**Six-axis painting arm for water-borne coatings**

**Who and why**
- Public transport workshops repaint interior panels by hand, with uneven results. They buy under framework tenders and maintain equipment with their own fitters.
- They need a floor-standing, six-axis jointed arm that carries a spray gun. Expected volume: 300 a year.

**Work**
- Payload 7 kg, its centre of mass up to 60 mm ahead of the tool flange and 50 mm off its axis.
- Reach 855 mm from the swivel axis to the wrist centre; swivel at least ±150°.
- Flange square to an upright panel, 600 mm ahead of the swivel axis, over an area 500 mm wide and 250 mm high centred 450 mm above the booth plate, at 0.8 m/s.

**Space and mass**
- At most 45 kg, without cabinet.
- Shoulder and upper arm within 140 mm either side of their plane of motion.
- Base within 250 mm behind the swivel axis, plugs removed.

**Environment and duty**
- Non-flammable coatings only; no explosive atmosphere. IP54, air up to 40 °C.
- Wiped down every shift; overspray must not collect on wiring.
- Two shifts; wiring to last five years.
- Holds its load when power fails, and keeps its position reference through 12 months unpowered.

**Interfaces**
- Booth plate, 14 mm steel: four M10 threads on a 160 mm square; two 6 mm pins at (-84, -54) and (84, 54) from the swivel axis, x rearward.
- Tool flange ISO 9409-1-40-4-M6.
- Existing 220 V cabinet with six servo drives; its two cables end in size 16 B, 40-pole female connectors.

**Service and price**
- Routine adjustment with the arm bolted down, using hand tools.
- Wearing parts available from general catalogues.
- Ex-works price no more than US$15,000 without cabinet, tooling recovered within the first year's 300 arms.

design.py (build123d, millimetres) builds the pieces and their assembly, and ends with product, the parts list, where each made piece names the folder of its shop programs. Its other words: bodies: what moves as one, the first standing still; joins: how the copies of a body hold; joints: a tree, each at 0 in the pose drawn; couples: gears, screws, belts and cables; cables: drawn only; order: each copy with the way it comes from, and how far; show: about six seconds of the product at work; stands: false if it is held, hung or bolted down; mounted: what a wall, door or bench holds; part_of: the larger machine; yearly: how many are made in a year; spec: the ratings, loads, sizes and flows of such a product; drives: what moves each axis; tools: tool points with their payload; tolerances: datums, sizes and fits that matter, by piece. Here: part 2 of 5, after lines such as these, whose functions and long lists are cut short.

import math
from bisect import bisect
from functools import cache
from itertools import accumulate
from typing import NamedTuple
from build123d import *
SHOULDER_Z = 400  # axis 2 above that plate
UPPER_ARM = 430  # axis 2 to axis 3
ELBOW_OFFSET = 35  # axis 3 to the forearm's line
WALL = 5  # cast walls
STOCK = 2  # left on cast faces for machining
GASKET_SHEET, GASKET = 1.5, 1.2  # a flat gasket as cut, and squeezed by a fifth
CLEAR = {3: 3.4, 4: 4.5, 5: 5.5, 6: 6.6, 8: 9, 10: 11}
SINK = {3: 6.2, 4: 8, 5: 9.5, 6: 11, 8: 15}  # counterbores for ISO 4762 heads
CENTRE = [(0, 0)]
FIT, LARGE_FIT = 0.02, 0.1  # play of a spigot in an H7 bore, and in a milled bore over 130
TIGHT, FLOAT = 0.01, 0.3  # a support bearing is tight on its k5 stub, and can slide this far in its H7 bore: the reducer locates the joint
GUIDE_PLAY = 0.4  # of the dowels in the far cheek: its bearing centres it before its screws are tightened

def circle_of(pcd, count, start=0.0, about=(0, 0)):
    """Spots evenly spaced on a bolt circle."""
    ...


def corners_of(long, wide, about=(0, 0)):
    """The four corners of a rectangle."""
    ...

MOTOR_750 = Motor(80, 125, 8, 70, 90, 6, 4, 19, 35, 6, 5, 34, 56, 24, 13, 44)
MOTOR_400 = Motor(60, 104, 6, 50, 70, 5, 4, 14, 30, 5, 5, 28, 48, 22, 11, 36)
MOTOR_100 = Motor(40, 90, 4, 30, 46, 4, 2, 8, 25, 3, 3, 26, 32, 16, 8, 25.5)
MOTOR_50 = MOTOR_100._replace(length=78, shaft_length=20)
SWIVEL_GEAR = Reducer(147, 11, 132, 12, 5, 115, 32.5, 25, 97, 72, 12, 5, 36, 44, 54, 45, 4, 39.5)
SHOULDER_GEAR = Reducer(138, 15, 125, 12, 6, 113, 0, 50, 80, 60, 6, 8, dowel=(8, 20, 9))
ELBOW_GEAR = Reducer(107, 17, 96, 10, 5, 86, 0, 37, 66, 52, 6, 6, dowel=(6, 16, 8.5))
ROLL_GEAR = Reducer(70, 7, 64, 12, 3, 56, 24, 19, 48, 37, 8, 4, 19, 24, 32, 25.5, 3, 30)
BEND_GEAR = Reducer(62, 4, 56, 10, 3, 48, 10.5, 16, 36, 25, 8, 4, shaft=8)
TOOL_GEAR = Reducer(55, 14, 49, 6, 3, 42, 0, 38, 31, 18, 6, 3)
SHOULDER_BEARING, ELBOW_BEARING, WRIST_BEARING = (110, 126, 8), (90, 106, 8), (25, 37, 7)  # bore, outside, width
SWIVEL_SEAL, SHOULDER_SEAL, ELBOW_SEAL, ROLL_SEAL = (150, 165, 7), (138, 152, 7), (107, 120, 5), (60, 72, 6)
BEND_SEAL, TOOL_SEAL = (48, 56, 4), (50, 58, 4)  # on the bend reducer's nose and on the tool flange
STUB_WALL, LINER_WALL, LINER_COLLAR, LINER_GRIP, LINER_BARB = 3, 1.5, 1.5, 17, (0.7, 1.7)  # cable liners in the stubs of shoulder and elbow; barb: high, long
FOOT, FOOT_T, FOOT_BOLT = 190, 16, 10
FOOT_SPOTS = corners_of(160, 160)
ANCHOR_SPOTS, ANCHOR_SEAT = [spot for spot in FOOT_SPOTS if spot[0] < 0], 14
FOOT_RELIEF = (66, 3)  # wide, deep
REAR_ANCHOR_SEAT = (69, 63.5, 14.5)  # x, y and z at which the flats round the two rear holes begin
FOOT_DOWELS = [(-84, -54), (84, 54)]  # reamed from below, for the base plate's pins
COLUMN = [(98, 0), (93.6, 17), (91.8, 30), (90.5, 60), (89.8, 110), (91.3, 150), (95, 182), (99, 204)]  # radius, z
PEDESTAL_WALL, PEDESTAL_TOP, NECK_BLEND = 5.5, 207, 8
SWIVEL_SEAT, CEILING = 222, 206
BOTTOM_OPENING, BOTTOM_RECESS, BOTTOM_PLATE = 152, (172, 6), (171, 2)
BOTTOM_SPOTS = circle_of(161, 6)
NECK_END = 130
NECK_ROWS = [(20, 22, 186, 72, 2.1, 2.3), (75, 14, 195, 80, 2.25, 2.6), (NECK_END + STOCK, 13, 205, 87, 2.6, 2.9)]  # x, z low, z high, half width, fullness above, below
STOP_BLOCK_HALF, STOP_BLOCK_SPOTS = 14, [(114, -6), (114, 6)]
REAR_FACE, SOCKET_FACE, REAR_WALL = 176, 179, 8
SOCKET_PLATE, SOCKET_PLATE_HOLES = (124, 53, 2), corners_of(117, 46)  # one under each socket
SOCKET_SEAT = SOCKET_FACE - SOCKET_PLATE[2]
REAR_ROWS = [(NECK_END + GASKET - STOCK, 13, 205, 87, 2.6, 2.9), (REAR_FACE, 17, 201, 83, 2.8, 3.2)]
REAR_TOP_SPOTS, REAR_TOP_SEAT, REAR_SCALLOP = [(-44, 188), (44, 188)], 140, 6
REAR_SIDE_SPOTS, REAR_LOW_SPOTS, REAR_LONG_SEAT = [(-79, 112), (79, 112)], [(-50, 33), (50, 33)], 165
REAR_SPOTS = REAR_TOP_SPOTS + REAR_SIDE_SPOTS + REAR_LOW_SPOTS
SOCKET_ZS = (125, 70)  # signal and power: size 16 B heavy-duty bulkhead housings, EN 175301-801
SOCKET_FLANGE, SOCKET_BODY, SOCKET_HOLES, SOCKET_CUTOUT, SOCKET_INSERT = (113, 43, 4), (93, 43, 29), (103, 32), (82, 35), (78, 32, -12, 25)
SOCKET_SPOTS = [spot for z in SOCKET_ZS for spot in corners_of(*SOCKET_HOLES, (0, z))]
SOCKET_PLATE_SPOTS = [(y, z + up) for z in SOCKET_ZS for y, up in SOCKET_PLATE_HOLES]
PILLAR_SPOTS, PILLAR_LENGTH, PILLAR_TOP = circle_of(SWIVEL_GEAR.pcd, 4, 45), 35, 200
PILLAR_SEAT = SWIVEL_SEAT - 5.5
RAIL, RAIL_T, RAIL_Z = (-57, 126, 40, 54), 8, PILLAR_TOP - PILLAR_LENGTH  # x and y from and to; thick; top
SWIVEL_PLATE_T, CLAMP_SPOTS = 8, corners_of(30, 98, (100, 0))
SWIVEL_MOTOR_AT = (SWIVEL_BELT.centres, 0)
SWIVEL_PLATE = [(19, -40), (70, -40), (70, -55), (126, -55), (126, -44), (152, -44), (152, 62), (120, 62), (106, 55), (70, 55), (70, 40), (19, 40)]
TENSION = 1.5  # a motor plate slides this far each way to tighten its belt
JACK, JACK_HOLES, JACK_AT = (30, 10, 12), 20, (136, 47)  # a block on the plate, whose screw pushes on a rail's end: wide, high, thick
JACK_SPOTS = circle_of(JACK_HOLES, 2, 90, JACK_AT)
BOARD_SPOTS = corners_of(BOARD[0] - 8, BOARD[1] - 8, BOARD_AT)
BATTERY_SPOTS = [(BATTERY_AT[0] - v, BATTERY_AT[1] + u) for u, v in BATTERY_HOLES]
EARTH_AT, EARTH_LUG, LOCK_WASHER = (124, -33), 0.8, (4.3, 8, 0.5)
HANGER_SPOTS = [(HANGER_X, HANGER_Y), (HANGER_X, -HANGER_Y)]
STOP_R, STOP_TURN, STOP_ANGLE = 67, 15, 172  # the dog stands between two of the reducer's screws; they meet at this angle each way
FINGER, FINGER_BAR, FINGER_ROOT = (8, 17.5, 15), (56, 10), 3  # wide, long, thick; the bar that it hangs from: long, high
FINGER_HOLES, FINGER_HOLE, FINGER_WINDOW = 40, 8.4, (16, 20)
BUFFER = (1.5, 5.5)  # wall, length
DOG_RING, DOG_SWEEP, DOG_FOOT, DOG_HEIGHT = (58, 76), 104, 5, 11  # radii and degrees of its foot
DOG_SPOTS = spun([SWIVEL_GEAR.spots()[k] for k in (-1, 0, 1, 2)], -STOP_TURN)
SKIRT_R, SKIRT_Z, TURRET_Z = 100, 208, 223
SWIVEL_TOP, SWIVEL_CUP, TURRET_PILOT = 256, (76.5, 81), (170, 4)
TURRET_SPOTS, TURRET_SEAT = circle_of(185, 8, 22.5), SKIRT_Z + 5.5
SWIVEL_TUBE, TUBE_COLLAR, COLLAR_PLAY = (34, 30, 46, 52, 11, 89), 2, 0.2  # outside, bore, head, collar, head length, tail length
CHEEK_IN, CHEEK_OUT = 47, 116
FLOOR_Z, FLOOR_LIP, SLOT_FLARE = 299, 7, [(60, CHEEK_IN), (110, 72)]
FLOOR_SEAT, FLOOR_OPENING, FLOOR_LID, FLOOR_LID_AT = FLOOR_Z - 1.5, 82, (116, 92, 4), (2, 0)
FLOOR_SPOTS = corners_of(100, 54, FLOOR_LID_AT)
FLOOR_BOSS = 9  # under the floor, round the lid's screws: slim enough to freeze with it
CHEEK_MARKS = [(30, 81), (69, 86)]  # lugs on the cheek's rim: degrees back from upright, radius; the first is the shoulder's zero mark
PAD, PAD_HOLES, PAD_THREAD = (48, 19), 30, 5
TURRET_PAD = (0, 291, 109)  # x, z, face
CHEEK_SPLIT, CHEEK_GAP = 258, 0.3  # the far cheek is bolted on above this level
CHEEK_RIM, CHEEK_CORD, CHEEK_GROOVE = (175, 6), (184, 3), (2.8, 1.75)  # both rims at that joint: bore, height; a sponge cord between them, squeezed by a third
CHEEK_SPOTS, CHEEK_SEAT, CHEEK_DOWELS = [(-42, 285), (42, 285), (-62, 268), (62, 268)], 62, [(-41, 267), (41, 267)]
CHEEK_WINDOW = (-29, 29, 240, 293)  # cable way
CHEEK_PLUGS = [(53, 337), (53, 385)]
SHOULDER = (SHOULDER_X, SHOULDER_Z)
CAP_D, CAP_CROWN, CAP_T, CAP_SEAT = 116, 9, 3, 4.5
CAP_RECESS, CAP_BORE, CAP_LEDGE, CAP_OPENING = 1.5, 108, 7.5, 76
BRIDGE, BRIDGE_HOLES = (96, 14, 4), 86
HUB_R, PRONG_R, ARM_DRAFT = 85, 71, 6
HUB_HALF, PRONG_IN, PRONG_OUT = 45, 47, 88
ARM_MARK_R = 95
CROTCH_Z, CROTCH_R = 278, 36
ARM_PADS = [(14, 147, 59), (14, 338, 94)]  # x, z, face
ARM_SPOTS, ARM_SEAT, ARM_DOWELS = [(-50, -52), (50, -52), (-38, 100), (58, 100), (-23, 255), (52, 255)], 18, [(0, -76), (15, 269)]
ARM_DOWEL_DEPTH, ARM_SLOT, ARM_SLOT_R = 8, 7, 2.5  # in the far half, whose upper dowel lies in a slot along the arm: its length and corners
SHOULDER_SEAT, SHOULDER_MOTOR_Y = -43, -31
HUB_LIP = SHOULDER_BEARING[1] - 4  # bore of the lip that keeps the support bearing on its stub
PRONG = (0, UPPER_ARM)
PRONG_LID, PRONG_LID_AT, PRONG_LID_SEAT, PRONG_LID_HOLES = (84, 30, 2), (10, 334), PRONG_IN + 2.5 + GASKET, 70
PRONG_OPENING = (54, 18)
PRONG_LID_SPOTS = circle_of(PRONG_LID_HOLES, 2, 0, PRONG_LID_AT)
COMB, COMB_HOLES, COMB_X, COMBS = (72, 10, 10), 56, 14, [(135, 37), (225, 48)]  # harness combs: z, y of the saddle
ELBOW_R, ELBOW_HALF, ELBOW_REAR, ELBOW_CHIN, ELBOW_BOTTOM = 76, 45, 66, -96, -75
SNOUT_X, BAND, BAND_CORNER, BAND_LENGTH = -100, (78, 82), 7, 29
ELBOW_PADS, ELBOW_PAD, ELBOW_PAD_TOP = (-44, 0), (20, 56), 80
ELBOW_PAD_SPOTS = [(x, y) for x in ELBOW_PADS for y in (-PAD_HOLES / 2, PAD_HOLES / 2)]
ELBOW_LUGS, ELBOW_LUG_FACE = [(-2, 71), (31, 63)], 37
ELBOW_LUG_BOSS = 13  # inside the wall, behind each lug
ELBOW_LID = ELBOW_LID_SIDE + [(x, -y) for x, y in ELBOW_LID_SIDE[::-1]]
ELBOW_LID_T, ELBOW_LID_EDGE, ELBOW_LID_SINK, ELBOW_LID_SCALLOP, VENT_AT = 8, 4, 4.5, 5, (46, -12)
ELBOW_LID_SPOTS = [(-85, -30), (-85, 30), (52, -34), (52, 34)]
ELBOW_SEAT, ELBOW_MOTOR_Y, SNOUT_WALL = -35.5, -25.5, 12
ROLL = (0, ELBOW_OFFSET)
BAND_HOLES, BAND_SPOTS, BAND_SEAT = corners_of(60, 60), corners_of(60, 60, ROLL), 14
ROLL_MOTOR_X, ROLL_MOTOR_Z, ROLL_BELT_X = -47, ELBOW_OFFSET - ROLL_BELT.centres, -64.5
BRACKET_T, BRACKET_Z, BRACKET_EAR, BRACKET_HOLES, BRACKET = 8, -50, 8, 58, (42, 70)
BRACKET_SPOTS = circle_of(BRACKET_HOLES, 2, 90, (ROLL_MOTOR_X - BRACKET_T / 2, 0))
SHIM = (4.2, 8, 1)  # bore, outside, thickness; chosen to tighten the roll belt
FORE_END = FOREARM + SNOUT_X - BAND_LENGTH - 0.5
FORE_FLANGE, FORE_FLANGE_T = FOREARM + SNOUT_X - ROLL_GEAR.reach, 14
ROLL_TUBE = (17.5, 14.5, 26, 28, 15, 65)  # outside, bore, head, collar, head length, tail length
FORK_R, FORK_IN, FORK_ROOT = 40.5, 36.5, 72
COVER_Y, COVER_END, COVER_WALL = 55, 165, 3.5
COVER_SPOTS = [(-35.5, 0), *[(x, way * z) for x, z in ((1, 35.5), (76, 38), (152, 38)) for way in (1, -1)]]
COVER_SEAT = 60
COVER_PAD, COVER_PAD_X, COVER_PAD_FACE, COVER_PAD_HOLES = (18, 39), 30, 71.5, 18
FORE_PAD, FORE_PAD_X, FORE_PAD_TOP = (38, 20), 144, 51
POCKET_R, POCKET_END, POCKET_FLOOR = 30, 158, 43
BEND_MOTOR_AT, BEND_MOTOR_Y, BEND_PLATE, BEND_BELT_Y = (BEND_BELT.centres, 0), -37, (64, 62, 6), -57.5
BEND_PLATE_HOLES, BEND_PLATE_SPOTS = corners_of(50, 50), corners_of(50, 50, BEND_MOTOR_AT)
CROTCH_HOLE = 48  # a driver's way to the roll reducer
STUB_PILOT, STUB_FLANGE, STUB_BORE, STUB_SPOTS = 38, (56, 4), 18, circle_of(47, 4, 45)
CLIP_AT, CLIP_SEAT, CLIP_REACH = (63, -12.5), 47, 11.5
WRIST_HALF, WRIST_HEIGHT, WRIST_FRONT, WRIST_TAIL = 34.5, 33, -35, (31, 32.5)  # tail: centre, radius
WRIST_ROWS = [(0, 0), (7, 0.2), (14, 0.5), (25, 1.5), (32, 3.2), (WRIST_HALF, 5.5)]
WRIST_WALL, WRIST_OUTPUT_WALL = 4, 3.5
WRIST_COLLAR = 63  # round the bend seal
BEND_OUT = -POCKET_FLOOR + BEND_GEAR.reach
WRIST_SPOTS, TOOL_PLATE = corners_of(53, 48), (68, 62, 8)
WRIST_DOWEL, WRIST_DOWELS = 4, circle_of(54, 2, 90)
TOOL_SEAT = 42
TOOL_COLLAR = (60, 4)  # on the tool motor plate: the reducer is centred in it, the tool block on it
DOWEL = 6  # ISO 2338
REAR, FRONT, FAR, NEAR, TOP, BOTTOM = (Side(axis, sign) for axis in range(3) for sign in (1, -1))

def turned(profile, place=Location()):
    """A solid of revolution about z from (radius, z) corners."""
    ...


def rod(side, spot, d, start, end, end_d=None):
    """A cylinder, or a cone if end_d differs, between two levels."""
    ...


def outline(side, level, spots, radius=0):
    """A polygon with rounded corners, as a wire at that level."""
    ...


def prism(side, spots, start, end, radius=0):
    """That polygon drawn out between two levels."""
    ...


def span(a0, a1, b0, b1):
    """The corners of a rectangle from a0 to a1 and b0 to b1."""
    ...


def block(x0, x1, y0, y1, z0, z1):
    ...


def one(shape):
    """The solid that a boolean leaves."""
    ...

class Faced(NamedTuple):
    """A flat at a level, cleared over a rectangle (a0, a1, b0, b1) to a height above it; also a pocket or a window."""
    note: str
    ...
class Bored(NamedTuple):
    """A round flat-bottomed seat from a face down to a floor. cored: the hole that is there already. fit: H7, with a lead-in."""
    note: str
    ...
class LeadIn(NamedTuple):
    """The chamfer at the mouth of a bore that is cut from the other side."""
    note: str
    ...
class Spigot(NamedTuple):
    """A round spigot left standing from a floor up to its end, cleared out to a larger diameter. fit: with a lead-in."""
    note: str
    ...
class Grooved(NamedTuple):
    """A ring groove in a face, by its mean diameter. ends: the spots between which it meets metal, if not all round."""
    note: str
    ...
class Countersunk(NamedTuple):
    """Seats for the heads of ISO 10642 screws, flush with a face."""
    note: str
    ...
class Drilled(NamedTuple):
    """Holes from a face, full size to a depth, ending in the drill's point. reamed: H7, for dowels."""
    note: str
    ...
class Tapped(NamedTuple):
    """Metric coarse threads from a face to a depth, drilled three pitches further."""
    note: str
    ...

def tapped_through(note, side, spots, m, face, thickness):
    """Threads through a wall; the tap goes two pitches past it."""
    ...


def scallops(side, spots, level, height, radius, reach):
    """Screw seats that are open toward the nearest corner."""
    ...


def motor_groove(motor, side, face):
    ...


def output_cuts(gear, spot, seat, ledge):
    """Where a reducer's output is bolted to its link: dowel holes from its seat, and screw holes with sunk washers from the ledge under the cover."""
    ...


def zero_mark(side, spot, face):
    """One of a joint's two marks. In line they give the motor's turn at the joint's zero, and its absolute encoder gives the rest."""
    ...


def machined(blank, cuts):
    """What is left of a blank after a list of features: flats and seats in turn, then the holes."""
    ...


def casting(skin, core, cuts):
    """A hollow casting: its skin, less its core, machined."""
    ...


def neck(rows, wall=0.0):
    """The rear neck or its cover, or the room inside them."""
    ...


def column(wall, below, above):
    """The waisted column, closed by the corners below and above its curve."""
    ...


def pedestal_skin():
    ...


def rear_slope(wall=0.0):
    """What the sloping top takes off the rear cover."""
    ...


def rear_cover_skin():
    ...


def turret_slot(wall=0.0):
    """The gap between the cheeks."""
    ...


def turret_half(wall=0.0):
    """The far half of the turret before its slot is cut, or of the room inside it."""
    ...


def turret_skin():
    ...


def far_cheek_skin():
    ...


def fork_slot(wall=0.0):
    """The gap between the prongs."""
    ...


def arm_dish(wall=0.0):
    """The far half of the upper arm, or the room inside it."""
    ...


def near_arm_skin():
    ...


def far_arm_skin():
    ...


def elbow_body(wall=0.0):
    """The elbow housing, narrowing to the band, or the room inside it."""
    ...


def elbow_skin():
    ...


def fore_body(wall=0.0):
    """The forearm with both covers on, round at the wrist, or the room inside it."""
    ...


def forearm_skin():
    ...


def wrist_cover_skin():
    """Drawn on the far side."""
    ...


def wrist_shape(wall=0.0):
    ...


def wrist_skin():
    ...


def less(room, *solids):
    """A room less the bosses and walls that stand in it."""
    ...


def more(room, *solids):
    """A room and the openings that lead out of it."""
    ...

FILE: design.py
def rods(side, spots, d, start, end):
    return [rod(side, spot, d, start, end) for spot in spots]


def bosses(side, spots, d, start, end, centre):
    """Round bosses, each webbed to the wall that lies beyond it, seen from a centre."""
    solids = []
    for u, v in spots:
        cu, cv = centre(u, v)
        reach = math.hypot(u - cu, v - cv)
        du, dv = (u - cu) / reach * d / 2, (v - cv) / reach * d / 2
        corners = [(u + i * du - j * dv, v + i * dv + j * du) for i, j in ((-1, -1), (3, -1), (3, 1), (-1, 1))]
        solids.append(prism(side, corners, start, end, d / 2 - 1))
    return solids


def about(spot, long, wide):
    """The rectangle of that size about a spot."""
    return spot[0] - long / 2, spot[0] + long / 2, spot[1] - wide / 2, spot[1] + wide / 2


def pad_cuts(side, spot, face, size=PAD, holes=PAD_HOLES, turn=0, m=PAD_THREAD, depth=6):
    """An accessory pad: faced, with two blind threads."""
    return [Faced("accessory pad", side, face, about(spot, size[0] + 4, size[1] + 4), STOCK + 1),
            Tapped("accessory pad", side, circle_of(holes, 2, turn, spot), m, face, depth)]


def cover_cuts(side, spot, face, opening):
    """The seat of a round cover, and the threads for the bridge under it."""
    recess, ledge = face - side.sign * CAP_RECESS, face - side.sign * CAP_LEDGE
    return [Bored("round cover recess", side, [spot], CAP_D + 1, face, recess, CAP_BORE - 2 * STOCK - 2, over=1.5),
            Bored("round cover bore", side, [spot], CAP_BORE, recess, ledge, opening, True, 0.5),
            Tapped("bridge", side, circle_of(BRIDGE_HOLES, 2, 0, spot), 4, ledge, 9)]


def cover_ledge(side, spot, face):
    """The metal behind a round cover's seat."""
    return rod(side, spot, CAP_BORE + 2 * WALL, face - side.sign * (CAP_LEDGE + 6), face + side.sign * 10)


def rear_bosses(start, end):
    return bosses(REAR, REAR_SPOTS, 15, start, end, lambda y, z: (0, REAR_SIDE_SPOTS[0][1]))


@cache
def pedestal_core():
    wall, mouth, bore = PEDESTAL_WALL, BOTTOM_OPENING / 2 - STOCK, SWIVEL_GEAR.body / 2 - STOCK
    recess, ledge, deck = BOTTOM_RECESS[0] / 2 - STOCK, BOTTOM_RECESS[1] - STOCK, PEDESTAL_TOP - wall
    below = [(0, -10), (recess, -10), (recess, ledge), (mouth, ledge), (mouth, FOOT_T + 2), (COLUMN[2][0] - wall - 3, FOOT_T + 5)]
    above = [(COLUMN[-1][0] - wall - 2, deck), (bore + 16, deck), (bore + 13, CEILING), (bore, CEILING), (bore, SWIVEL_SEAT + 10), (0, SWIVEL_SEAT + 10)]
    room = more(column(wall, below, above), neck(NECK_ROWS, wall))
    return less(room, *rods(TOP, PILLAR_SPOTS, 14, PILLAR_TOP - STOCK, 215), *rear_bosses(NECK_END - 18, NECK_END + 5))


PEDESTAL_CUTS = [
    Faced("foot", BOTTOM, 0, about((0, 0), FOOT + 6, FOOT + 6)),
    Faced("foot relief", BOTTOM, FOOT_RELIEF[1], about((0, 0), FOOT + 26, FOOT_RELIEF[0]), FOOT_RELIEF[1] + 1, 10),
    Faced("foot relief", BOTTOM, FOOT_RELIEF[1], about((0, 0), FOOT_RELIEF[0], FOOT + 26), FOOT_RELIEF[1] + 1, 10),
    Bored("bottom plate recess", BOTTOM, CENTRE, BOTTOM_RECESS[0], 0, BOTTOM_RECESS[1], BOTTOM_OPENING - 2 * STOCK, over=1),
    Bored("bottom opening", BOTTOM, CENTRE, BOTTOM_OPENING, BOTTOM_RECESS[1], FOOT_T + 4, BOTTOM_OPENING - 2 * STOCK, over=1),
    Bored("pillar seats", BOTTOM, PILLAR_SPOTS, 16, PILLAR_TOP - STOCK, PILLAR_TOP, over=1),
    Tapped("bottom plate", BOTTOM, BOTTOM_SPOTS, 4, BOTTOM_RECESS[1], 8),
    Drilled("anchor holes", BOTTOM, FOOT_SPOTS, CLEAR[FOOT_BOLT], 0, FOOT_T + 1),
    Drilled("foot dowels", BOTTOM, FOOT_DOWELS, DOWEL, 0, 9, True),
    Faced("reducer seat and stop block", TOP, SWIVEL_SEAT, (-80, 130, -80, 80)),
    Spigot("seal track", TOP, (0, 0), SWIVEL_SEAL[0], SWIVEL_SEAT, PEDESTAL_TOP, 2 * SKIRT_R + 3, True),
    Bored("reducer bore", TOP, CENTRE, SWIVEL_GEAR.body, SWIVEL_SEAT, PILLAR_TOP - 3, SWIVEL_GEAR.body - 2 * STOCK, True, 1),
    Bored("pillar screws", TOP, PILLAR_SPOTS, SINK[5], SWIVEL_SEAT, PILLAR_SEAT, over=1),
    Bored("anchor seats", TOP, ANCHOR_SPOTS, 22, FOOT_T + 1, ANCHOR_SEAT, over=1),
    Drilled("pillar screws", TOP, PILLAR_SPOTS, CLEAR[5], PILLAR_SEAT, PILLAR_SEAT - PILLAR_TOP + 1),
    Tapped("reducer", TOP, SWIVEL_GEAR.spots(), SWIVEL_GEAR.screw, SWIVEL_SEAT, 10.5),
    Tapped("range limiter", TOP, STOP_BLOCK_SPOTS, 6, SWIVEL_SEAT, 10),
    Faced("rear flange", REAR, NECK_END, (-90, 90, 10, 208)),
    *[Faced("rear anchor seat", REAR, REAR_ANCHOR_SEAT[0], about((way * (REAR_ANCHOR_SEAT[1] + 21), REAR_ANCHOR_SEAT[2] + 6.5), 42, 13), 30, 6) for way in (1, -1)],
    Tapped("rear cover", REAR, REAR_SPOTS, 5, NECK_END, 11.5)]


def make_pedestal():
    return casting(pedestal_skin(), pedestal_core(), PEDESTAL_CUTS)


@cache
def rear_cover_core():
    inside = SOCKET_FACE - REAR_WALL
    corners = [block(REAR_TOP_SEAT - 4, 200, y - math.copysign(REAR_SCALLOP + 4, y), math.copysign(90, y), z - REAR_SCALLOP - 4, 220) for y, z in REAR_TOP_SPOTS]
    room = less(neck(REAR_ROWS, WALL), rear_slope(WALL), block(inside, 200, -100, 100, 0, 220), *rear_bosses(NECK_END - 10, REAR_FACE + 5), *corners)
    windows = [prism(REAR, corners_of(SOCKET_CUTOUT[0] - 2 * STOCK, SOCKET_CUTOUT[1] - 2 * STOCK, (0, z)), inside - 1, SOCKET_FACE + 5, 4) for z in SOCKET_ZS]
    return more(room, *windows)


REAR_COVER_CUTS = [
    Faced("flange", FRONT, NECK_END + GASKET, (-90, 90, 10, 208)),
    Drilled("screw holes", FRONT, REAR_TOP_SPOTS, CLEAR[5], NECK_END + GASKET, REAR_TOP_SEAT - NECK_END),
    Drilled("screw holes", FRONT, REAR_SIDE_SPOTS + REAR_LOW_SPOTS, CLEAR[5], NECK_END + GASKET, REAR_LONG_SEAT - NECK_END),
    Faced("socket face", REAR, SOCKET_SEAT, (-86, 86, 14, 160)),
    *[Faced("socket window", REAR, SOCKET_FACE - REAR_WALL - 1, about((0, z), *SOCKET_CUTOUT), REAR_WALL + 2, 3) for z in SOCKET_ZS],
    *scallops(REAR, REAR_TOP_SPOTS, REAR_TOP_SEAT, 16, REAR_SCALLOP, 32),
    Bored("side screw seats", REAR, REAR_SIDE_SPOTS, 12, REAR_FACE, REAR_LONG_SEAT, over=1),
    Bored("low screw seats", REAR, REAR_LOW_SPOTS, SINK[5], REAR_FACE, REAR_LONG_SEAT, over=1),
    tapped_through("socket plates", REAR, SOCKET_PLATE_SPOTS, 3, SOCKET_SEAT, REAR_WALL - SOCKET_PLATE[2]),
    tapped_through("sockets", REAR, SOCKET_SPOTS, 4, SOCKET_SEAT, REAR_WALL - SOCKET_PLATE[2])]


@cache
def make_rear_cover():
    return casting(rear_cover_skin(), rear_cover_core(), REAR_COVER_CUTS)


SHOULDER_OUT = SHOULDER_SEAT - SHOULDER_GEAR.reach
OUTPUT_PILOT = 2.5  # an output flange sits this deep in its link
ACCESS = 34  # cored hole behind a reducer's output


def cheek_rim(low, high):
    """The ledge that widens the wall where the far cheek stands on the turret."""
    return one(turned(span(CHEEK_RIM[0] / 2, 120, low, high)) & block(-150, 150, CHEEK_IN - 6, 150, 200, 300))


@cache
def turret_core():
    half, throat = turret_half(WALL), TURRET_PILOT[0] - 2 * STOCK
    room = less(more(half, half.mirror(Plane.XZ)), turret_slot(WALL),
                block(-150, 150, CHEEK_IN - 6, 150, CHEEK_SPLIT + 0.5, 520),  # wall that the far cheek is bolted to
                cheek_rim(CHEEK_SPLIT - CHEEK_RIM[1], CHEEK_SPLIT + 1),
                turned([(throat / 2, 200), (120, 200), (120, TURRET_Z + 10), (throat / 2, TURRET_Z + 7)]),  # bolt ring
                *rods(TOP, TURRET_SPOTS, 14, TURRET_Z, TURRET_Z + 18), *rods(TOP, FLOOR_SPOTS, FLOOR_BOSS, FLOOR_SEAT - 12, FLOOR_Z),
                *rods(FAR, CHEEK_SPOTS + CHEEK_DOWELS, 14, CHEEK_IN - 17, CHEEK_IN),
                rod(NEAR, SHOULDER, SHOULDER_SEAL[1] + 24, -CHEEK_IN, -CHEEK_IN - 11),  # seal ring
                rod(NEAR, SHOULDER, SHOULDER_GEAR.output + 8, SHOULDER_OUT + OUTPUT_PILOT, -CHEEK_OUT), cover_ledge(NEAR, SHOULDER, -CHEEK_OUT))
    return more(room, rod(NEAR, SHOULDER, SHOULDER_GEAR.od + 6, -CHEEK_IN + 1, -CHEEK_IN - 13), rod(NEAR, SHOULDER, ACCESS, SHOULDER_OUT + 5, -CHEEK_OUT),
                rod(TOP, (0, 0), FLOOR_OPENING, FLOOR_Z - 12, FLOOR_Z + 2), prism(FAR, span(*CHEEK_WINDOW), CHEEK_IN - 10, CHEEK_IN + 5, 5),
                rod(TOP, (0, 0), CHEEK_RIM[0] - 1, CHEEK_SPLIT - 8, CHEEK_SPLIT + STOCK + 1) & block(-100, 100, CHEEK_IN + STOCK + 0.5, 100, 200, 300))


TURRET_CUTS = [
    Faced("joint face", BOTTOM, TURRET_Z, about((0, 0), 2 * SKIRT_R + 6, 2 * SKIRT_R + 6), STOCK + 0.5),
    Bored("pilot", BOTTOM, CENTRE, TURRET_PILOT[0], TURRET_Z, TURRET_Z + TURRET_PILOT[1] + 1, TURRET_PILOT[0] - 2 * STOCK, True, 1),
    Tapped("swivel flange", BOTTOM, TURRET_SPOTS, 5, TURRET_Z, 12),
    Faced("seat of the far cheek", FAR, CHEEK_IN, (-118, 118, CHEEK_SPLIT, FLOOR_Z + 10), 58, 10),
    Faced("floor lid seat", FAR, FLOOR_LID_AT[1] - FLOOR_LID[1] / 2 - 0.4, about((FLOOR_LID_AT[0], FLOOR_SEAT + 13), FLOOR_LID[0] + 22, 26), FLOOR_LID[1] + 4, 10),
    Bored("seal bore", FAR, [SHOULDER], SHOULDER_SEAL[1], -CHEEK_IN, -CHEEK_IN - SHOULDER_SEAL[2] - 0.5, SHOULDER_GEAR.od + 6, True, 1),
    Bored("reducer output pilot", FAR, [SHOULDER], SHOULDER_GEAR.output, SHOULDER_OUT + OUTPUT_PILOT, SHOULDER_OUT, ACCESS, True, 1),
    Tapped("far cheek", FAR, CHEEK_SPOTS, 6, CHEEK_IN, 11.5),
    Drilled("far cheek dowels", FAR, CHEEK_DOWELS, DOWEL, CHEEK_IN, 10, True),
    *cover_cuts(NEAR, SHOULDER, -CHEEK_OUT, ACCESS),
    *output_cuts(SHOULDER_GEAR, SHOULDER, SHOULDER_OUT, CAP_LEDGE - CHEEK_OUT),
    *pad_cuts(NEAR, TURRET_PAD[:2], -TURRET_PAD[2]),
    Tapped("floor lid", TOP, FLOOR_SPOTS, 4, FLOOR_SEAT, 7)]


def make_turret():
    return casting(turret_skin(), turret_core(), TURRET_CUTS)


@cache
def far_cheek_core():
    room = less(turret_half(WALL), turret_slot(WALL), block(-150, 150, -10, CHEEK_IN + WALL + 0.2, 200, 520), block(-150, 150, 0, 150, 200, CHEEK_SPLIT - 8),
                *rods(FAR, CHEEK_SPOTS, 18, CHEEK_IN, 110), *rods(FAR, CHEEK_DOWELS + CHEEK_PLUGS, 14, CHEEK_IN, CHEEK_IN + 13),
                cover_ledge(FAR, SHOULDER, CHEEK_OUT), cheek_rim(CHEEK_SPLIT - 10, CHEEK_SPLIT + CHEEK_RIM[1]))
    return more(room, rod(FAR, SHOULDER, SHOULDER_BEARING[0] - 10, 30, CHEEK_IN + 8), rod(FAR, SHOULDER, CAP_OPENING, CHEEK_OUT - 16, CHEEK_OUT),
                prism(FAR, span(*CHEEK_WINDOW), CHEEK_IN - 5, CHEEK_IN + 8, 5))


def stub_end(bearing, half):
    return half - bearing[2] - 0.5

def stub_cuts(spot, bearing, half, face, outer):
    """A hollow stub for a support bearing whose outer side lies at half, and the face round it."""
    end = stub_end(bearing, half)
    return [Faced("stub end", NEAR, end, about(spot, bearing[0] + 8, bearing[0] + 8)),
            Spigot("bearing seat", NEAR, spot, bearing[0] + TIGHT, end, half, bearing[0] + 12, True),
            Spigot("bearing shoulder", NEAR, spot, bearing[0] + 4, half - 1, face, outer),
            Bored("liner bore", NEAR, [spot], bearing[0] - 2 * STUB_WALL, end, face + WALL + 1, bearing[0] - 10, True, 1)]


def bearing_bore(bearing, half, cored):
    """The bore in which a support bearing floats."""
    return Bored("bearing bore", FAR, CENTRE, bearing[1] + FIT, half, half - bearing[2] - FLOAT, cored, True, 1)


FAR_CHEEK_CUTS = [
    *stub_cuts(SHOULDER, SHOULDER_BEARING, HUB_HALF, CHEEK_IN, 216),
    Faced("joint face", NEAR, CHEEK_IN, (-125, 115, CHEEK_SPLIT - 16, SHOULDER_Z - SHOULDER_BEARING[0] / 2 - 4), STOCK + 1, 10),
    Faced("lower edge", NEAR, 106, (-112, 112, CHEEK_SPLIT + CHEEK_GAP - 26, CHEEK_SPLIT + CHEEK_GAP), 106 - CHEEK_IN + 1, 10),
    Drilled("screw holes", NEAR, CHEEK_SPOTS, CLEAR[6], CHEEK_IN, CHEEK_SEAT - CHEEK_IN + 1),
    Drilled("guide dowels", NEAR, CHEEK_DOWELS, DOWEL + GUIDE_PLAY, CHEEK_IN, 8),
    Tapped("stop holes", NEAR, CHEEK_PLUGS, 8, CHEEK_IN, 7),
    *cover_cuts(FAR, SHOULDER, CHEEK_OUT, CAP_OPENING),
    Bored("screw seats", FAR, CHEEK_SPOTS, SINK[6], 98, CHEEK_SEAT),
    Grooved("cord groove", BOTTOM, (0, 0), CHEEK_CORD[0], CHEEK_SPLIT + CHEEK_GAP, *CHEEK_GROOVE, ends=(circle_of(CHEEK_CORD[0], 1, 26)[0], circle_of(CHEEK_CORD[0], 1, 154)[0])),
    *pad_cuts(FAR, TURRET_PAD[:2], TURRET_PAD[2])]


def make_far_cheek():
    return casting(far_cheek_skin(), far_cheek_core(), FAR_CHEEK_CUTS)


ELBOW_OUT = ELBOW_SEAT - ELBOW_GEAR.reach


@cache
def arm_room():
    """What both halves of the upper arm have inside, drawn on the far side."""
    return less(arm_dish(WALL), fork_slot(WALL), *bosses(FAR, ARM_DOWELS, 14, -10, 15, lambda x, z: (x, 0)), cover_ledge(FAR, PRONG, PRONG_OUT))


def arm_bosses(d, start, end):
    return bosses(FAR, ARM_SPOTS, d, start, end, lambda x, z: (0, max(z, 0)))


@cache
def near_arm_core():
    room = less(arm_room().mirror(Plane.XZ), *arm_bosses(13, 10, -80),
                rod(NEAR, (0, 0), SHOULDER_GEAR.pcd + 14, SHOULDER_MOTOR_Y + STOCK, -60),  # wall between motor and reducer
                rod(NEAR, PRONG, ELBOW_SEAL[1] + 16, -PRONG_IN, -PRONG_IN - 9),  # seal ring
                rod(NEAR, PRONG, ELBOW_GEAR.output + 8, ELBOW_OUT + OUTPUT_PILOT, -PRONG_OUT))
    return more(room, rod(NEAR, (0, 0), MOTOR_750.pilot - 2 * STOCK, -20, -HUB_HALF - 2),
                rod(NEAR, PRONG, ELBOW_GEAR.od + 5, -PRONG_IN + 1, -PRONG_IN - 11), rod(NEAR, PRONG, ACCESS, ELBOW_OUT + 5, -PRONG_OUT))


ARM_JOINT_FACE = (-HUB_R - 5, HUB_R + 5, -HUB_R - 5, CROTCH_Z + 4)
NEAR_ARM_CUTS = [
    Faced("joint face", FAR, 0, ARM_JOINT_FACE),
    Bored("motor seat", FAR, CENTRE, 108, SHOULDER_MOTOR_Y + STOCK, SHOULDER_MOTOR_Y, MOTOR_750.pilot - 2 * STOCK, over=1),
    LeadIn("motor pilot", FAR, CENTRE, MOTOR_750.pilot, SHOULDER_MOTOR_Y), motor_groove(MOTOR_750, FAR, SHOULDER_MOTOR_Y),
    Bored("seal bore", FAR, [PRONG], ELBOW_SEAL[1], -PRONG_IN, -PRONG_IN - ELBOW_SEAL[2] - 0.5, ELBOW_GEAR.od + 5, True, 1),
    Bored("reducer output pilot", FAR, [PRONG], ELBOW_GEAR.output, ELBOW_OUT + OUTPUT_PILOT, ELBOW_OUT, ACCESS, True, 1),
    Tapped("far half", FAR, ARM_SPOTS, 6, 0, 14),
    Drilled("dowels", FAR, ARM_DOWELS, DOWEL, 0, 10, True),
    Bored("reducer pilot", NEAR, CENTRE, SHOULDER_GEAR.od + FIT, -HUB_HALF, SHOULDER_SEAT, MOTOR_750.pilot - 2 * STOCK, True, 1),
    Bored("motor pilot", NEAR, CENTRE, MOTOR_750.pilot, SHOULDER_SEAT, SHOULDER_MOTOR_Y + 1, MOTOR_750.pilot - 2 * STOCK, True, 0.5),
    tapped_through("motor", NEAR, MOTOR_750.spots(), MOTOR_750.screw, SHOULDER_SEAT, SHOULDER_MOTOR_Y - SHOULDER_SEAT),
    tapped_through("reducer", NEAR, SHOULDER_GEAR.spots(), SHOULDER_GEAR.screw, SHOULDER_SEAT, SHOULDER_MOTOR_Y - SHOULDER_SEAT + STOCK),
    *cover_cuts(NEAR, PRONG, -PRONG_OUT, ACCESS),
    zero_mark(NEAR, circle_of(2 * ARM_MARK_R, 1, 90 - CHEEK_MARKS[0][0])[0], -HUB_HALF),
    Faced("zero notch", NEAR, 4 - PRONG_OUT, about((ELBOW_LUGS[0][0], UPPER_ARM + CAP_D / 2 + 7), 4.5, 10), 5, 2),  # in line with the elbow's lug at a right angle
    *output_cuts(ELBOW_GEAR, PRONG, ELBOW_OUT, CAP_LEDGE - PRONG_OUT),
    *[cut for x, z, face in ARM_PADS for cut in pad_cuts(NEAR, (x, z), -face)]]


def make_near_arm():
    return casting(near_arm_skin(), near_arm_core(), NEAR_ARM_CUTS)


@cache
def far_arm_core():
    saddles = [prism(FAR, corners_of(COMB[0], COMB[1] - 1, (COMB_X, z)), y - STOCK, 70, 3) for z, y in COMBS]
    room = less(arm_room(), *arm_bosses(18, -10, 80), *saddles, *rods(FAR, PRONG_LID_SPOTS, 10, PRONG_IN, PRONG_LID_SEAT + 9.5),
                prism(FAR, corners_of(PRONG_LID[0] + 8, PRONG_LID[1] + 8, PRONG_LID_AT), PRONG_IN, PRONG_LID_SEAT + 3.5, 8),  # behind the lid's recess
                rod(FAR, (0, 0), SHOULDER_BEARING[1] + 12, HUB_HALF - SHOULDER_BEARING[2] - 4, 60))  # bearing ring
    return more(room, rod(FAR, (0, 0), HUB_LIP - 2 * STOCK, 20, HUB_HALF + 2), rod(FAR, PRONG, ELBOW_BEARING[0] - 10, 30, PRONG_IN + 8),
                rod(FAR, PRONG, CAP_OPENING, PRONG_OUT - 16, PRONG_OUT),
                prism(FAR, corners_of(*PRONG_OPENING, PRONG_LID_AT), PRONG_IN - 2, PRONG_LID_SEAT + 5, 5))


# Joint face, dowel hole and slot, elbow stub and the hub's lip are cut in one clamping, and the shoulder's bore is set from the lip,
# so the fitted dowels put both bearings in line with their reducers.
FAR_ARM_CUTS = [
    Faced("joint face", NEAR, 0, ARM_JOINT_FACE),
    *stub_cuts(PRONG, ELBOW_BEARING, ELBOW_HALF, PRONG_IN, ELBOW_BEARING[0] + 14),
    Bored("bearing lip", NEAR, CENTRE, HUB_LIP, HUB_HALF - SHOULDER_BEARING[2] - 4, HUB_HALF + 1, HUB_LIP - 2 * STOCK),
    *[Faced("harness saddle", NEAR, y, about((COMB_X, z), COMB[0] + 2, COMB[1] + 2), STOCK + COMB[2], 5) for z, y in COMBS],
    Faced("prong lid recess", NEAR, PRONG_LID_SEAT, about(PRONG_LID_AT, PRONG_LID[0] + 1, PRONG_LID[1] + 1), PRONG_LID_SEAT - PRONG_IN + 1, 5),
    Drilled("screw holes", NEAR, ARM_SPOTS, CLEAR[6], 0, ARM_SEAT + 1),
    Drilled("dowel", NEAR, ARM_DOWELS[:1], DOWEL, 0, ARM_DOWEL_DEPTH, True),
    Faced("dowel slot", NEAR, ARM_DOWEL_DEPTH, about(ARM_DOWELS[1], DOWEL + FIT, ARM_SLOT), ARM_DOWEL_DEPTH + 1, ARM_SLOT_R),
    *[Tapped("harness comb", NEAR, circle_of(COMB_HOLES, 2, 0, (COMB_X, z)), 4, y, 7.5) for z, y in COMBS],
    Tapped("prong lid", NEAR, PRONG_LID_SPOTS, 3, PRONG_LID_SEAT, 6),
    bearing_bore(SHOULDER_BEARING, HUB_HALF, HUB_LIP),
    *cover_cuts(FAR, PRONG, PRONG_OUT, CAP_OPENING),
    Bored("screw seats", FAR, ARM_SPOTS, SINK[6], 70, ARM_SEAT),
    *[cut for x, z, face in ARM_PADS for cut in pad_cuts(FAR, (x, z), face)]]


def make_far_arm():
    return casting(far_arm_skin(), far_arm_core(), FAR_ARM_CUTS)


@cache
def elbow_core():
    ears = [block(x - 7, x + 7, y - math.copysign(5.5, y), math.copysign(50, y), BRACKET_Z - STOCK, BRACKET_Z + 13) for x, y in BRACKET_SPOTS]
    room = less(elbow_body(WALL), block(-120, SNOUT_X + SNOUT_WALL, -60, 60, -4, 90), *ears,
                rod(NEAR, (0, 0), ELBOW_GEAR.od + 10, ELBOW_MOTOR_Y + STOCK, -60),  # wall between motor and reducer
                rod(FAR, (0, 0), ELBOW_BEARING[1] + 12, ELBOW_HALF - ELBOW_BEARING[2] - 4, 60),  # bearing ring
                *[prism(TOP, corners_of(26, 26, (x + math.copysign(6, x), y + math.copysign(6, y))), ELBOW_BOTTOM - 20, ELBOW_BOTTOM + 14, 5) for x, y in ELBOW_LID_SPOTS],
                *rods(TOP, ELBOW_PAD_SPOTS, 11, ELBOW_PAD_TOP - 12, 90), *rods(FAR, ELBOW_LUGS, ELBOW_LUG_BOSS, 27, 50), *rods(NEAR, ELBOW_LUGS, ELBOW_LUG_BOSS, -27, -50))
    return more(room, rod(NEAR, (0, 0), MOTOR_400.pilot - 2 * STOCK, -15, -ELBOW_HALF), rod(FAR, (0, 0), ELBOW_BEARING[1] - 6, 20, ELBOW_HALF + 2),
                rod(FRONT, ROLL, ROLL_GEAR.body - 2 * STOCK, -80, SNOUT_X - 5))


ELBOW_CUTS = [
    Bored("reducer pilot", NEAR, CENTRE, ELBOW_GEAR.od, -ELBOW_HALF, ELBOW_SEAT, MOTOR_400.pilot - 2 * STOCK, True, 1),
    Bored("motor pilot", NEAR, CENTRE, MOTOR_400.pilot, ELBOW_SEAT, ELBOW_MOTOR_Y + 1, MOTOR_400.pilot - 2 * STOCK, True, 0.5),
    tapped_through("motor", NEAR, MOTOR_400.spots(), MOTOR_400.screw, ELBOW_SEAT, ELBOW_MOTOR_Y - ELBOW_SEAT),
    tapped_through("reducer", NEAR, ELBOW_GEAR.spots(), ELBOW_GEAR.screw, ELBOW_SEAT, ELBOW_MOTOR_Y - ELBOW_SEAT + STOCK),
    *[Bored("zero marks", side, ELBOW_LUGS, 7, side.sign * ELBOW_HALF, side.sign * ELBOW_LUG_FACE, over=1) for side in (NEAR, FAR)],
    *[Tapped("zero marks", side, ELBOW_LUGS, 4, side.sign * ELBOW_LUG_FACE, 4) for side in (NEAR, FAR)],
    bearing_bore(ELBOW_BEARING, ELBOW_HALF, ELBOW_BEARING[1] - 6),
    Bored("motor seat", FAR, CENTRE, 84, ELBOW_MOTOR_Y + STOCK, ELBOW_MOTOR_Y, MOTOR_400.pilot - 2 * STOCK, over=1),
    LeadIn("motor pilot", FAR, CENTRE, MOTOR_400.pilot, ELBOW_MOTOR_Y), motor_groove(MOTOR_400, FAR, ELBOW_MOTOR_Y),
    Faced("roll reducer seat", FRONT, SNOUT_X, about(ROLL, BAND[0] + 6, BAND[1] + 6)),
    Bored("roll reducer bore", FRONT, [ROLL], ROLL_GEAR.body, SNOUT_X, SNOUT_X + SNOUT_WALL + 1, ROLL_GEAR.body - 2 * STOCK, True, 1),
    Tapped("roll reducer", FRONT, ROLL_GEAR.spots(ROLL), ROLL_GEAR.screw, SNOUT_X, 6.5),
    Tapped("band", FRONT, BAND_SPOTS, 4, SNOUT_X, 7.5),
    Faced("lid face", BOTTOM, ELBOW_BOTTOM, (ELBOW_CHIN - 3, ELBOW_REAR + 3, -ELBOW_HALF - 3, ELBOW_HALF + 3)),
    Faced("bracket seats", BOTTOM, BRACKET_Z, about((BRACKET_SPOTS[0][0], 0), 20, BRACKET[1] + 6), STOCK + 1, 4),
    Tapped("lid", BOTTOM, ELBOW_LID_SPOTS, 4, ELBOW_BOTTOM, 9),
    Tapped("bracket", BOTTOM, BRACKET_SPOTS, 4, BRACKET_Z, 8.5),
    zero_mark(TOP, (SNOUT_X + 5, 0), ELBOW_OFFSET + BAND[1] / 2 + 1),
    *[cut for x in ELBOW_PADS for cut in pad_cuts(TOP, (x, 0), ELBOW_PAD_TOP, ELBOW_PAD, turn=90)]]


@cache
def make_elbow_housing():
    return casting(elbow_skin(), elbow_core(), ELBOW_CUTS)


def side_pocket(start, end):
    """The pocket under a wrist cover, between two levels."""
    rear = prism(FAR, span(-10, POCKET_END - STOCK, -POCKET_R, POCKET_R), start, end, 4)
    return more(rod(FAR, (0, 0), 2 * POCKET_R + 1, start, end), rear)


@cache
def forearm_core():
    floor, root = POCKET_FLOOR + STOCK, FORK_ROOT + WALL + 1
    inside = [(root, floor + 1), (COVER_END + WALL, floor + 1), (COVER_END + WALL, 70), (FORE_FLANGE - FORE_FLANGE_T - STOCK, 70)]
    room = one(fore_body(WALL - 0.5) & prism(TOP, inside + [(x, -y) for x, y in inside[::-1]], -60, 60))
    room = more(room, side_pocket(floor, 70), side_pocket(-floor, -70), rod(FRONT, (0, 0), CROTCH_HOLE - 2 * STOCK, root + 2, FORK_ROOT - 3),
                rod(FAR, (0, 0), STUB_PILOT - 2 * STOCK, FORK_IN - 1, floor + 1), rod(NEAR, (0, 0), BEND_GEAR.body - 2 * STOCK, 1 - FORK_IN, -floor - 1),
                rod(REAR, (0, 0), ROLL_TUBE[2] - 2 * STOCK, FORE_FLANGE - FORE_FLANGE_T - STOCK - 1, FORE_FLANGE + 3 * STOCK))
    ledges = [block(x - 7, x + 7, BEND_MOTOR_Y - STOCK, BEND_MOTOR_Y + 12, z - math.copysign(4, z), math.copysign(50, z)) for x, z in BEND_PLATE_SPOTS]
    return less(room, *ledges, rod(FAR, CLIP_AT, 15, FORK_IN, CLIP_SEAT + 1), *rods(TOP, circle_of(PAD_HOLES - 8, 2, 0, (FORE_PAD_X, 0)), 11, FORE_PAD_TOP - 12, 60))


FOREARM_CUTS = [
    *[Faced("cover face", side, side.sign * COVER_Y, (-FORK_R - 12, COVER_END, -60, 60), 14, 10) for side in (NEAR, FAR)],
    *[Tapped("cover", side, COVER_SPOTS, 3, side.sign * COVER_Y, 6) for side in (NEAR, FAR)],
    Bored("bend reducer seat", NEAR, CENTRE, BEND_GEAR.od + 1, -COVER_Y, -POCKET_FLOOR, BEND_GEAR.body - 2 * STOCK, over=1),
    Bored("bend reducer bore", NEAR, CENTRE, BEND_GEAR.body, -POCKET_FLOOR, 1 - FORK_IN, BEND_GEAR.body - 2 * STOCK, True, 0.5),
    Faced("motor plate seat", NEAR, BEND_MOTOR_Y, about(BEND_MOTOR_AT, BEND_PLATE[0] + 2 * TENSION + 1, BEND_PLATE[1] + 1), COVER_Y + BEND_MOTOR_Y + 1, 4),
    tapped_through("bend reducer", NEAR, BEND_GEAR.spots(), BEND_GEAR.screw, -POCKET_FLOOR, POCKET_FLOOR - FORK_IN),
    Tapped("motor plate", NEAR, BEND_PLATE_SPOTS, 4, BEND_MOTOR_Y, 7.5),
    Bored("stub seat", FAR, CENTRE, STUB_FLANGE[0] + 2, POCKET_FLOOR + STOCK, POCKET_FLOOR, STUB_PILOT - 2 * STOCK, over=1),
    Bored("stub bore", NEAR, CENTRE, STUB_PILOT, FORK_IN, POCKET_FLOOR + STOCK + 1, STUB_PILOT - 2 * STOCK, True, 1),
    LeadIn("stub bore", FAR, CENTRE, STUB_PILOT, POCKET_FLOOR),
    Bored("clip seat", FAR, [CLIP_AT], 16, CLIP_SEAT + 1, CLIP_SEAT, over=1),
    tapped_through("stub", FAR, STUB_SPOTS, 3, POCKET_FLOOR, POCKET_FLOOR - FORK_IN),
    Tapped("clip", FAR, [CLIP_AT], 4, CLIP_SEAT, 5.5),
    Faced("spigot end", REAR, FORE_FLANGE + 1.5, about((0, 0), ROLL_SEAL[0] + 8, ROLL_SEAL[0] + 8)),
    Spigot("seal track", REAR, (0, 0), ROLL_SEAL[0], FORE_FLANGE + 1.5, FORE_END, 116, True),
    Bored("reducer output pilot", REAR, CENTRE, ROLL_GEAR.output, FORE_FLANGE + 1.5, FORE_FLANGE, ROLL_TUBE[2] - 2 * STOCK, True, 1),
    Bored("cable tube collar", REAR, CENTRE, ROLL_TUBE[3] + COLLAR_PLAY, FORE_FLANGE, FORE_FLANGE - TUBE_COLLAR - COLLAR_PLAY, ROLL_TUBE[2] - 2 * STOCK, True, 0.5),
    Bored("cable tube bore", REAR, CENTRE, ROLL_TUBE[2], FORE_FLANGE - TUBE_COLLAR - COLLAR_PLAY, FORE_FLANGE - FORE_FLANGE_T - STOCK - 1, ROLL_TUBE[2] - 2 * STOCK, over=0.5),
    Drilled("reducer output screws", REAR, ROLL_GEAR.output_spots(), CLEAR[4], FORE_FLANGE, FORE_FLANGE_T + 1),
    Bored("plug hole", FRONT, CENTRE, CROTCH_HOLE, FORK_ROOT, FORK_ROOT + WALL + 2, over=1),
    Bored("screw seat", FRONT, CENTRE, CROTCH_HOLE - 3, FORE_FLANGE - FORE_FLANGE_T - STOCK, FORE_FLANGE - FORE_FLANGE_T, over=1),
    zero_mark(TOP, (FORE_END - 5, 0), BAND[1] / 2), zero_mark(TOP, (0, -FORK_IN - 4), FORK_R - 0.4),
    *pad_cuts(TOP, (FORE_PAD_X, 0), FORE_PAD_TOP, FORE_PAD, PAD_HOLES - 8)]


def make_forearm():
    return casting(forearm_skin(), forearm_core(), FOREARM_CUTS)


@cache
def wrist_cover_core():
    room = one(fore_body(COVER_WALL) & block(-60, COVER_END - COVER_WALL - CHEEK_GAP, COVER_Y - 6, 90, -60, 60))
    return less(room, *bosses(FAR, COVER_SPOTS, 12, COVER_Y - 10, 70, lambda x, z: (max(x, 0), 0)))


WRIST_COVER_CUTS = [
    Faced("rim", NEAR, COVER_Y + GASKET, (-FORK_R - 3, COVER_END + 5, -50, 50)),
    Faced("end", NEAR, COVER_PAD_FACE - 4, (COVER_END - CHEEK_GAP, COVER_END + 20, -58, 58), 13, 10),
    Drilled("screw holes", NEAR, COVER_SPOTS, CLEAR[3], COVER_Y + GASKET, COVER_SEAT - COVER_Y),
    *[Faced("screw scallop", FAR, COVER_SEAT, about((x, z + math.copysign(6, z)), 7, 19) if z else about((x - 6, z), 19, 7), 8, 3.5) for x, z in COVER_SPOTS],
    *pad_cuts(FAR, (COVER_PAD_X, 0), COVER_PAD_FACE, COVER_PAD, COVER_PAD_HOLES, 90, 3, 4.5)]


@cache
def make_wrist_cover():
    return casting(wrist_cover_skin(), wrist_cover_core(), WRIST_COVER_CUTS)


@cache
def wrist_core():
    inner = BEND_OUT + WRIST_OUTPUT_WALL + STOCK
    room = one(wrist_shape(WRIST_WALL) & block(-60, 90, WRIST_WALL - WRIST_HALF, WRIST_HALF - WRIST_WALL, -50, 50))
    room = less(room, rod(NEAR, (0, 0), BEND_GEAR.body + 9, inner, -40), rod(NEAR, (0, 0), WRIST_COLLAR, BEND_OUT + 1, -40),
                rod(FAR, (0, 0), WRIST_BEARING[1] + 9, WRIST_HALF - WRIST_BEARING[2] - 2, 40),
                *rods(FRONT, WRIST_SPOTS, 10, -60, WRIST_FRONT + 13), *rods(FRONT, WRIST_DOWELS, 9, -60, WRIST_FRONT + 11))
    return more(room, rod(FAR, (0, 0), WRIST_BEARING[1] - 6, 20, WRIST_HALF + 2))


WRIST_CUTS = [
    Faced("tool plate face", FRONT, WRIST_FRONT, about((0, 0), 2 * WRIST_HALF + 4, 2 * WRIST_HEIGHT + 4)),
    Tapped("tool plate", FRONT, WRIST_SPOTS, 4, WRIST_FRONT, 9),
    Drilled("dowels", FRONT, WRIST_DOWELS, WRIST_DOWEL, WRIST_FRONT, 7, True),
    zero_mark(TOP, (0, -WRIST_ROWS[3][0]), WRIST_HEIGHT - WRIST_ROWS[3][1]),
    Bored("room for the reducer", NEAR, CENTRE, BEND_GEAR.body + 2, -WRIST_HALF, BEND_OUT - OUTPUT_PILOT, over=1),
    Bored("seal bore", NEAR, CENTRE, BEND_SEAL[1], -WRIST_HALF, BEND_SEAL[2] - WRIST_HALF, BEND_GEAR.body + 2, True, 1),
    Bored("reducer output pilot", NEAR, CENTRE, BEND_GEAR.output, BEND_OUT - OUTPUT_PILOT, BEND_OUT, 0, True, 0.5),
    Drilled("reducer output screws", NEAR, BEND_GEAR.output_spots(), CLEAR[BEND_GEAR.output_screw], BEND_OUT, WRIST_OUTPUT_WALL + 1),
    bearing_bore(WRIST_BEARING, WRIST_HALF, WRIST_BEARING[1] - 6),
    Bored("way to the screws", FAR, CENTRE, WRIST_BEARING[1] - 3.5, WRIST_HALF - WRIST_BEARING[2] - FLOAT, WRIST_HALF - WRIST_BEARING[2] - 3, over=0.5),
    Bored("screw seat", FAR, CENTRE, BEND_GEAR.output_pcd + SINK[BEND_GEAR.output_screw], BEND_OUT + WRIST_OUTPUT_WALL + STOCK, BEND_OUT + WRIST_OUTPUT_WALL, over=1)]


def make_wrist_body():
    return casting(wrist_skin(), wrist_core(), WRIST_CUTS)


# ================================================================ plates, lids and gaskets
def plate(sketch, thickness, cuts=()):
    """A laser-cut blank, machined."""
    with BuildPart() as part:
        extrude(sketch, amount=thickness)
        if cuts:
            add(machined(part.solid(), cuts), mode=Mode.REPLACE)
    return part.part


def pierced(corners, radius, *holes):
    """A flat outline with round corners and groups of holes, each (spots, diameter)."""
    with BuildSketch() as sketch:
        add(Face(outline(TOP, 0, corners, radius)))
        for spots, d in holes:
            with Locations(*spots):
                Circle(d / 2, mode=Mode.SUBTRACT)
    return sketch.sketch


def slots(spots, m, thickness):
    """Slots along x, in which a motor plate slides to tighten its belt."""
    return [Faced("tension slot", TOP, -1, about(spot, CLEAR[m] + 2 * TENSION, CLEAR[m]), thickness + 1, m / 2) for spot in spots]


def motor_seat(motor, spot, top, turn=-90):
    """A motor's pilot bore and its threads, through a plate."""
    spots = circle_of(motor.pcd, motor.screws, 45 + turn, spot)
    return [Bored("motor pilot", TOP, [spot], motor.pilot, top, -1, motor.pilot - 2, True, 1), LeadIn("motor pilot", BOTTOM, [spot], motor.pilot, 0),
            tapped_through("motor", TOP, spots, motor.screw, top, top)]


def swivel_plate_blank():
    return pierced(SWIVEL_PLATE, 2, ([SWIVEL_MOTOR_AT], MOTOR_750.pilot - 2))


SWIVEL_PLATE_CUTS = [*motor_seat(MOTOR_750, SWIVEL_MOTOR_AT, SWIVEL_PLATE_T), *slots(CLAMP_SPOTS, 5, SWIVEL_PLATE_T),
                     tapped_through("board and battery holder", TOP, BOARD_SPOTS + BATTERY_SPOTS, 3, SWIVEL_PLATE_T, SWIVEL_PLATE_T),
                     tapped_through("earth and jack block", TOP, [EARTH_AT, *JACK_SPOTS], 4, SWIVEL_PLATE_T, SWIVEL_PLATE_T)]


def make_swivel_plate():
    return plate(swivel_plate_blank(), SWIVEL_PLATE_T, SWIVEL_PLATE_CUTS)


def rail_blank():
    return pierced(span(*RAIL), 1)


RAIL_CUTS = [Drilled("pillars", TOP, PILLAR_SPOTS[:2], CLEAR[5], RAIL_T, RAIL_T + 0.5), Drilled("cable hanger", TOP, HANGER_SPOTS[:1], CLEAR[4], RAIL_T, RAIL_T + 0.5),
             tapped_through("motor plate", TOP, CLAMP_SPOTS[:2], 5, RAIL_T, RAIL_T)]


def make_rail():
    """Drawn for the far side; turned over, it serves the near side."""
    return plate(rail_blank(), RAIL_T, RAIL_CUTS)


def jack_blank():
    return pierced(corners_of(*JACK[:2]), 1)


JACK_CUTS = [tapped_through("jack screw", TOP, CENTRE, 5, JACK[2], JACK[2]),
             Drilled("screw holes", FAR, circle_of(JACK_HOLES, 2, 0, (0, JACK[2] / 2)), CLEAR[4], JACK[1] / 2, JACK[1] + 0.5)]


def make_jack_block():
    return plate(jack_blank(), JACK[2], JACK_CUTS)


def finger_blank():
    """A T whose bar lies on y = 0."""
    with BuildSketch() as sketch:
        Rectangle(*FINGER_BAR, align=(Align.CENTER, Align.MIN))
        Rectangle(*FINGER[:2], align=(Align.CENTER, Align.MAX))
        fillet([corner for corner in sketch.vertices() if Vector(corner).length < FINGER[0]], FINGER_ROOT)
        fillet(sketch.vertices().group_by(Axis.Y)[-1], 1)
    return sketch.sketch


FINGER_CUTS = [Drilled("screw holes", FAR, circle_of(FINGER_HOLES, 2, 0, (0, FINGER[2] / 2)), FINGER_HOLE, FINGER_BAR[1], FINGER_BAR[1] + 0.5)]


def make_stop_finger():
    return plate(finger_blank(), FINGER[2], FINGER_CUTS)


def dog_blank():
    """An arc of the reducer's flange, about the x axis."""
    inner, outer = DOG_RING
    with BuildSketch() as sketch:
        Circle(outer)
        Circle(inner, mode=Mode.SUBTRACT)
        add(Face(outline(TOP, 0, [(0, 0), *[circle_of(4 * outer, 1, way * DOG_SWEEP / 2)[0] for way in (-1, 1)]])), mode=Mode.INTERSECT)
        fillet(sketch.vertices(), 2)
    return sketch.sketch


def dog_outline():
    """The dog from above, a little longer than its foot is wide. Its flanks lie on the finger's buffer at the ends of the swing."""
    turn = math.radians(180 - STOP_ANGLE)
    flank = [(u, u * math.tan(turn) - (FINGER[0] / 2 + BUFFER[0]) / math.cos(turn)) for u in (DOG_RING[0] - 2, DOG_RING[1] + 2)]
    return outline(TOP, 0, flank + [(u, -v) for u, v in flank[::-1]], 1)

DOG_CUTS = [Drilled("screw holes", TOP, DOG_SPOTS, CLEAR[5], DOG_FOOT, DOG_FOOT + 0.5), Countersunk("screw seats", TOP, DOG_SPOTS, 5, DOG_FOOT)]


def make_stop_dog():
    with BuildPart() as part:
        extrude(dog_blank(), amount=DOG_FOOT)
        with BuildSketch() as dog:
            add(dog_blank())
            add(Face(dog_outline()), mode=Mode.INTERSECT)
        extrude(dog.sketch, amount=DOG_HEIGHT, dir=(0, 0, 1))
        add(machined(part.solid(), DOG_CUTS), mode=Mode.REPLACE)
    return part.part


EAR_TOP = ROLL_MOTOR_Z - BRACKET_Z + SHIM[2]  # the bracket's y points down


def roll_bracket_blank():
    half, ear = BRACKET[0] / 2, BRACKET[1] / 2
    side = [(half, -half), (half, EAR_TOP), (ear, EAR_TOP), (ear, EAR_TOP + BRACKET_EAR), (half, EAR_TOP + BRACKET_EAR), (half, half)]
    return pierced(side + [(-x, y) for x, y in side[::-1]], 1, (CENTRE, MOTOR_100.pilot - 2))


ROLL_BRACKET_CUTS = [*motor_seat(MOTOR_100, (0, 0), BRACKET_T),
                     Drilled("ears", FAR, circle_of(BRACKET_HOLES, 2, 0, (0, BRACKET_T / 2)), CLEAR[4], EAR_TOP + BRACKET_EAR, BRACKET_EAR + 0.5)]


def make_roll_bracket():
    return plate(roll_bracket_blank(), BRACKET_T, ROLL_BRACKET_CUTS)


def bend_plate_blank():
    return pierced(corners_of(*BEND_PLATE[:2]), 4, (CENTRE, MOTOR_100.pilot - 2))


BEND_PLATE_CUTS = [*motor_seat(MOTOR_100, (0, 0), BEND_PLATE[2]), *slots(BEND_PLATE_HOLES, 4, BEND_PLATE[2])]


def make_bend_plate():
    return plate(bend_plate_blank(), BEND_PLATE[2], BEND_PLATE_CUTS)


def tool_plate_blank():
    return pierced(corners_of(*TOOL_PLATE[:2]), 5, (CENTRE, MOTOR_50.pilot - 2))


TOOL_PLATE_SEAT, TOOL_PLATE_T = TOOL_SEAT + WRIST_FRONT, TOOL_PLATE[2] + TOOL_COLLAR[1]
TOOL_PLATE_CUTS = [Spigot("collar", TOP, (0, 0), TOOL_COLLAR[0] - FIT, TOOL_PLATE_T, TOOL_PLATE[2], math.hypot(*TOOL_PLATE[:2]) + 2, True),
                   Bored("reducer pilot", TOP, CENTRE, TOOL_GEAR.od, TOOL_PLATE_T, TOOL_PLATE_SEAT, MOTOR_50.pilot - 2, True, 1),
                   *motor_seat(MOTOR_50, (0, 0), TOOL_PLATE_SEAT), motor_groove(MOTOR_50, BOTTOM, 0),
                   tapped_through("reducer", TOP, TOOL_GEAR.spots(), TOOL_GEAR.screw, TOOL_PLATE_SEAT, TOOL_PLATE_SEAT),
                   Drilled("dowels", BOTTOM, WRIST_DOWELS, WRIST_DOWEL, 0, 4, True),
                   Drilled("screw holes", TOP, WRIST_SPOTS, CLEAR[4], TOOL_PLATE[2], TOOL_PLATE[2] + 0.5)]


def make_tool_plate():
    return plate(tool_plate_blank(), TOOL_PLATE_T, TOOL_PLATE_CUTS)


def elbow_lid_blank():
    return pierced(ELBOW_LID, 6)


ELBOW_LID_CUTS = [*scallops(BOTTOM, ELBOW_LID_SPOTS, ELBOW_LID_SINK, ELBOW_LID_SINK + 1, ELBOW_LID_SCALLOP, 20),
                  Drilled("screw holes", BOTTOM, ELBOW_LID_SPOTS, CLEAR[4], ELBOW_LID_SINK, ELBOW_LID_T - ELBOW_LID_SINK + 0.5),
                  tapped_through("breather", BOTTOM, [VENT_AT], 12, 0, ELBOW_LID_T)]
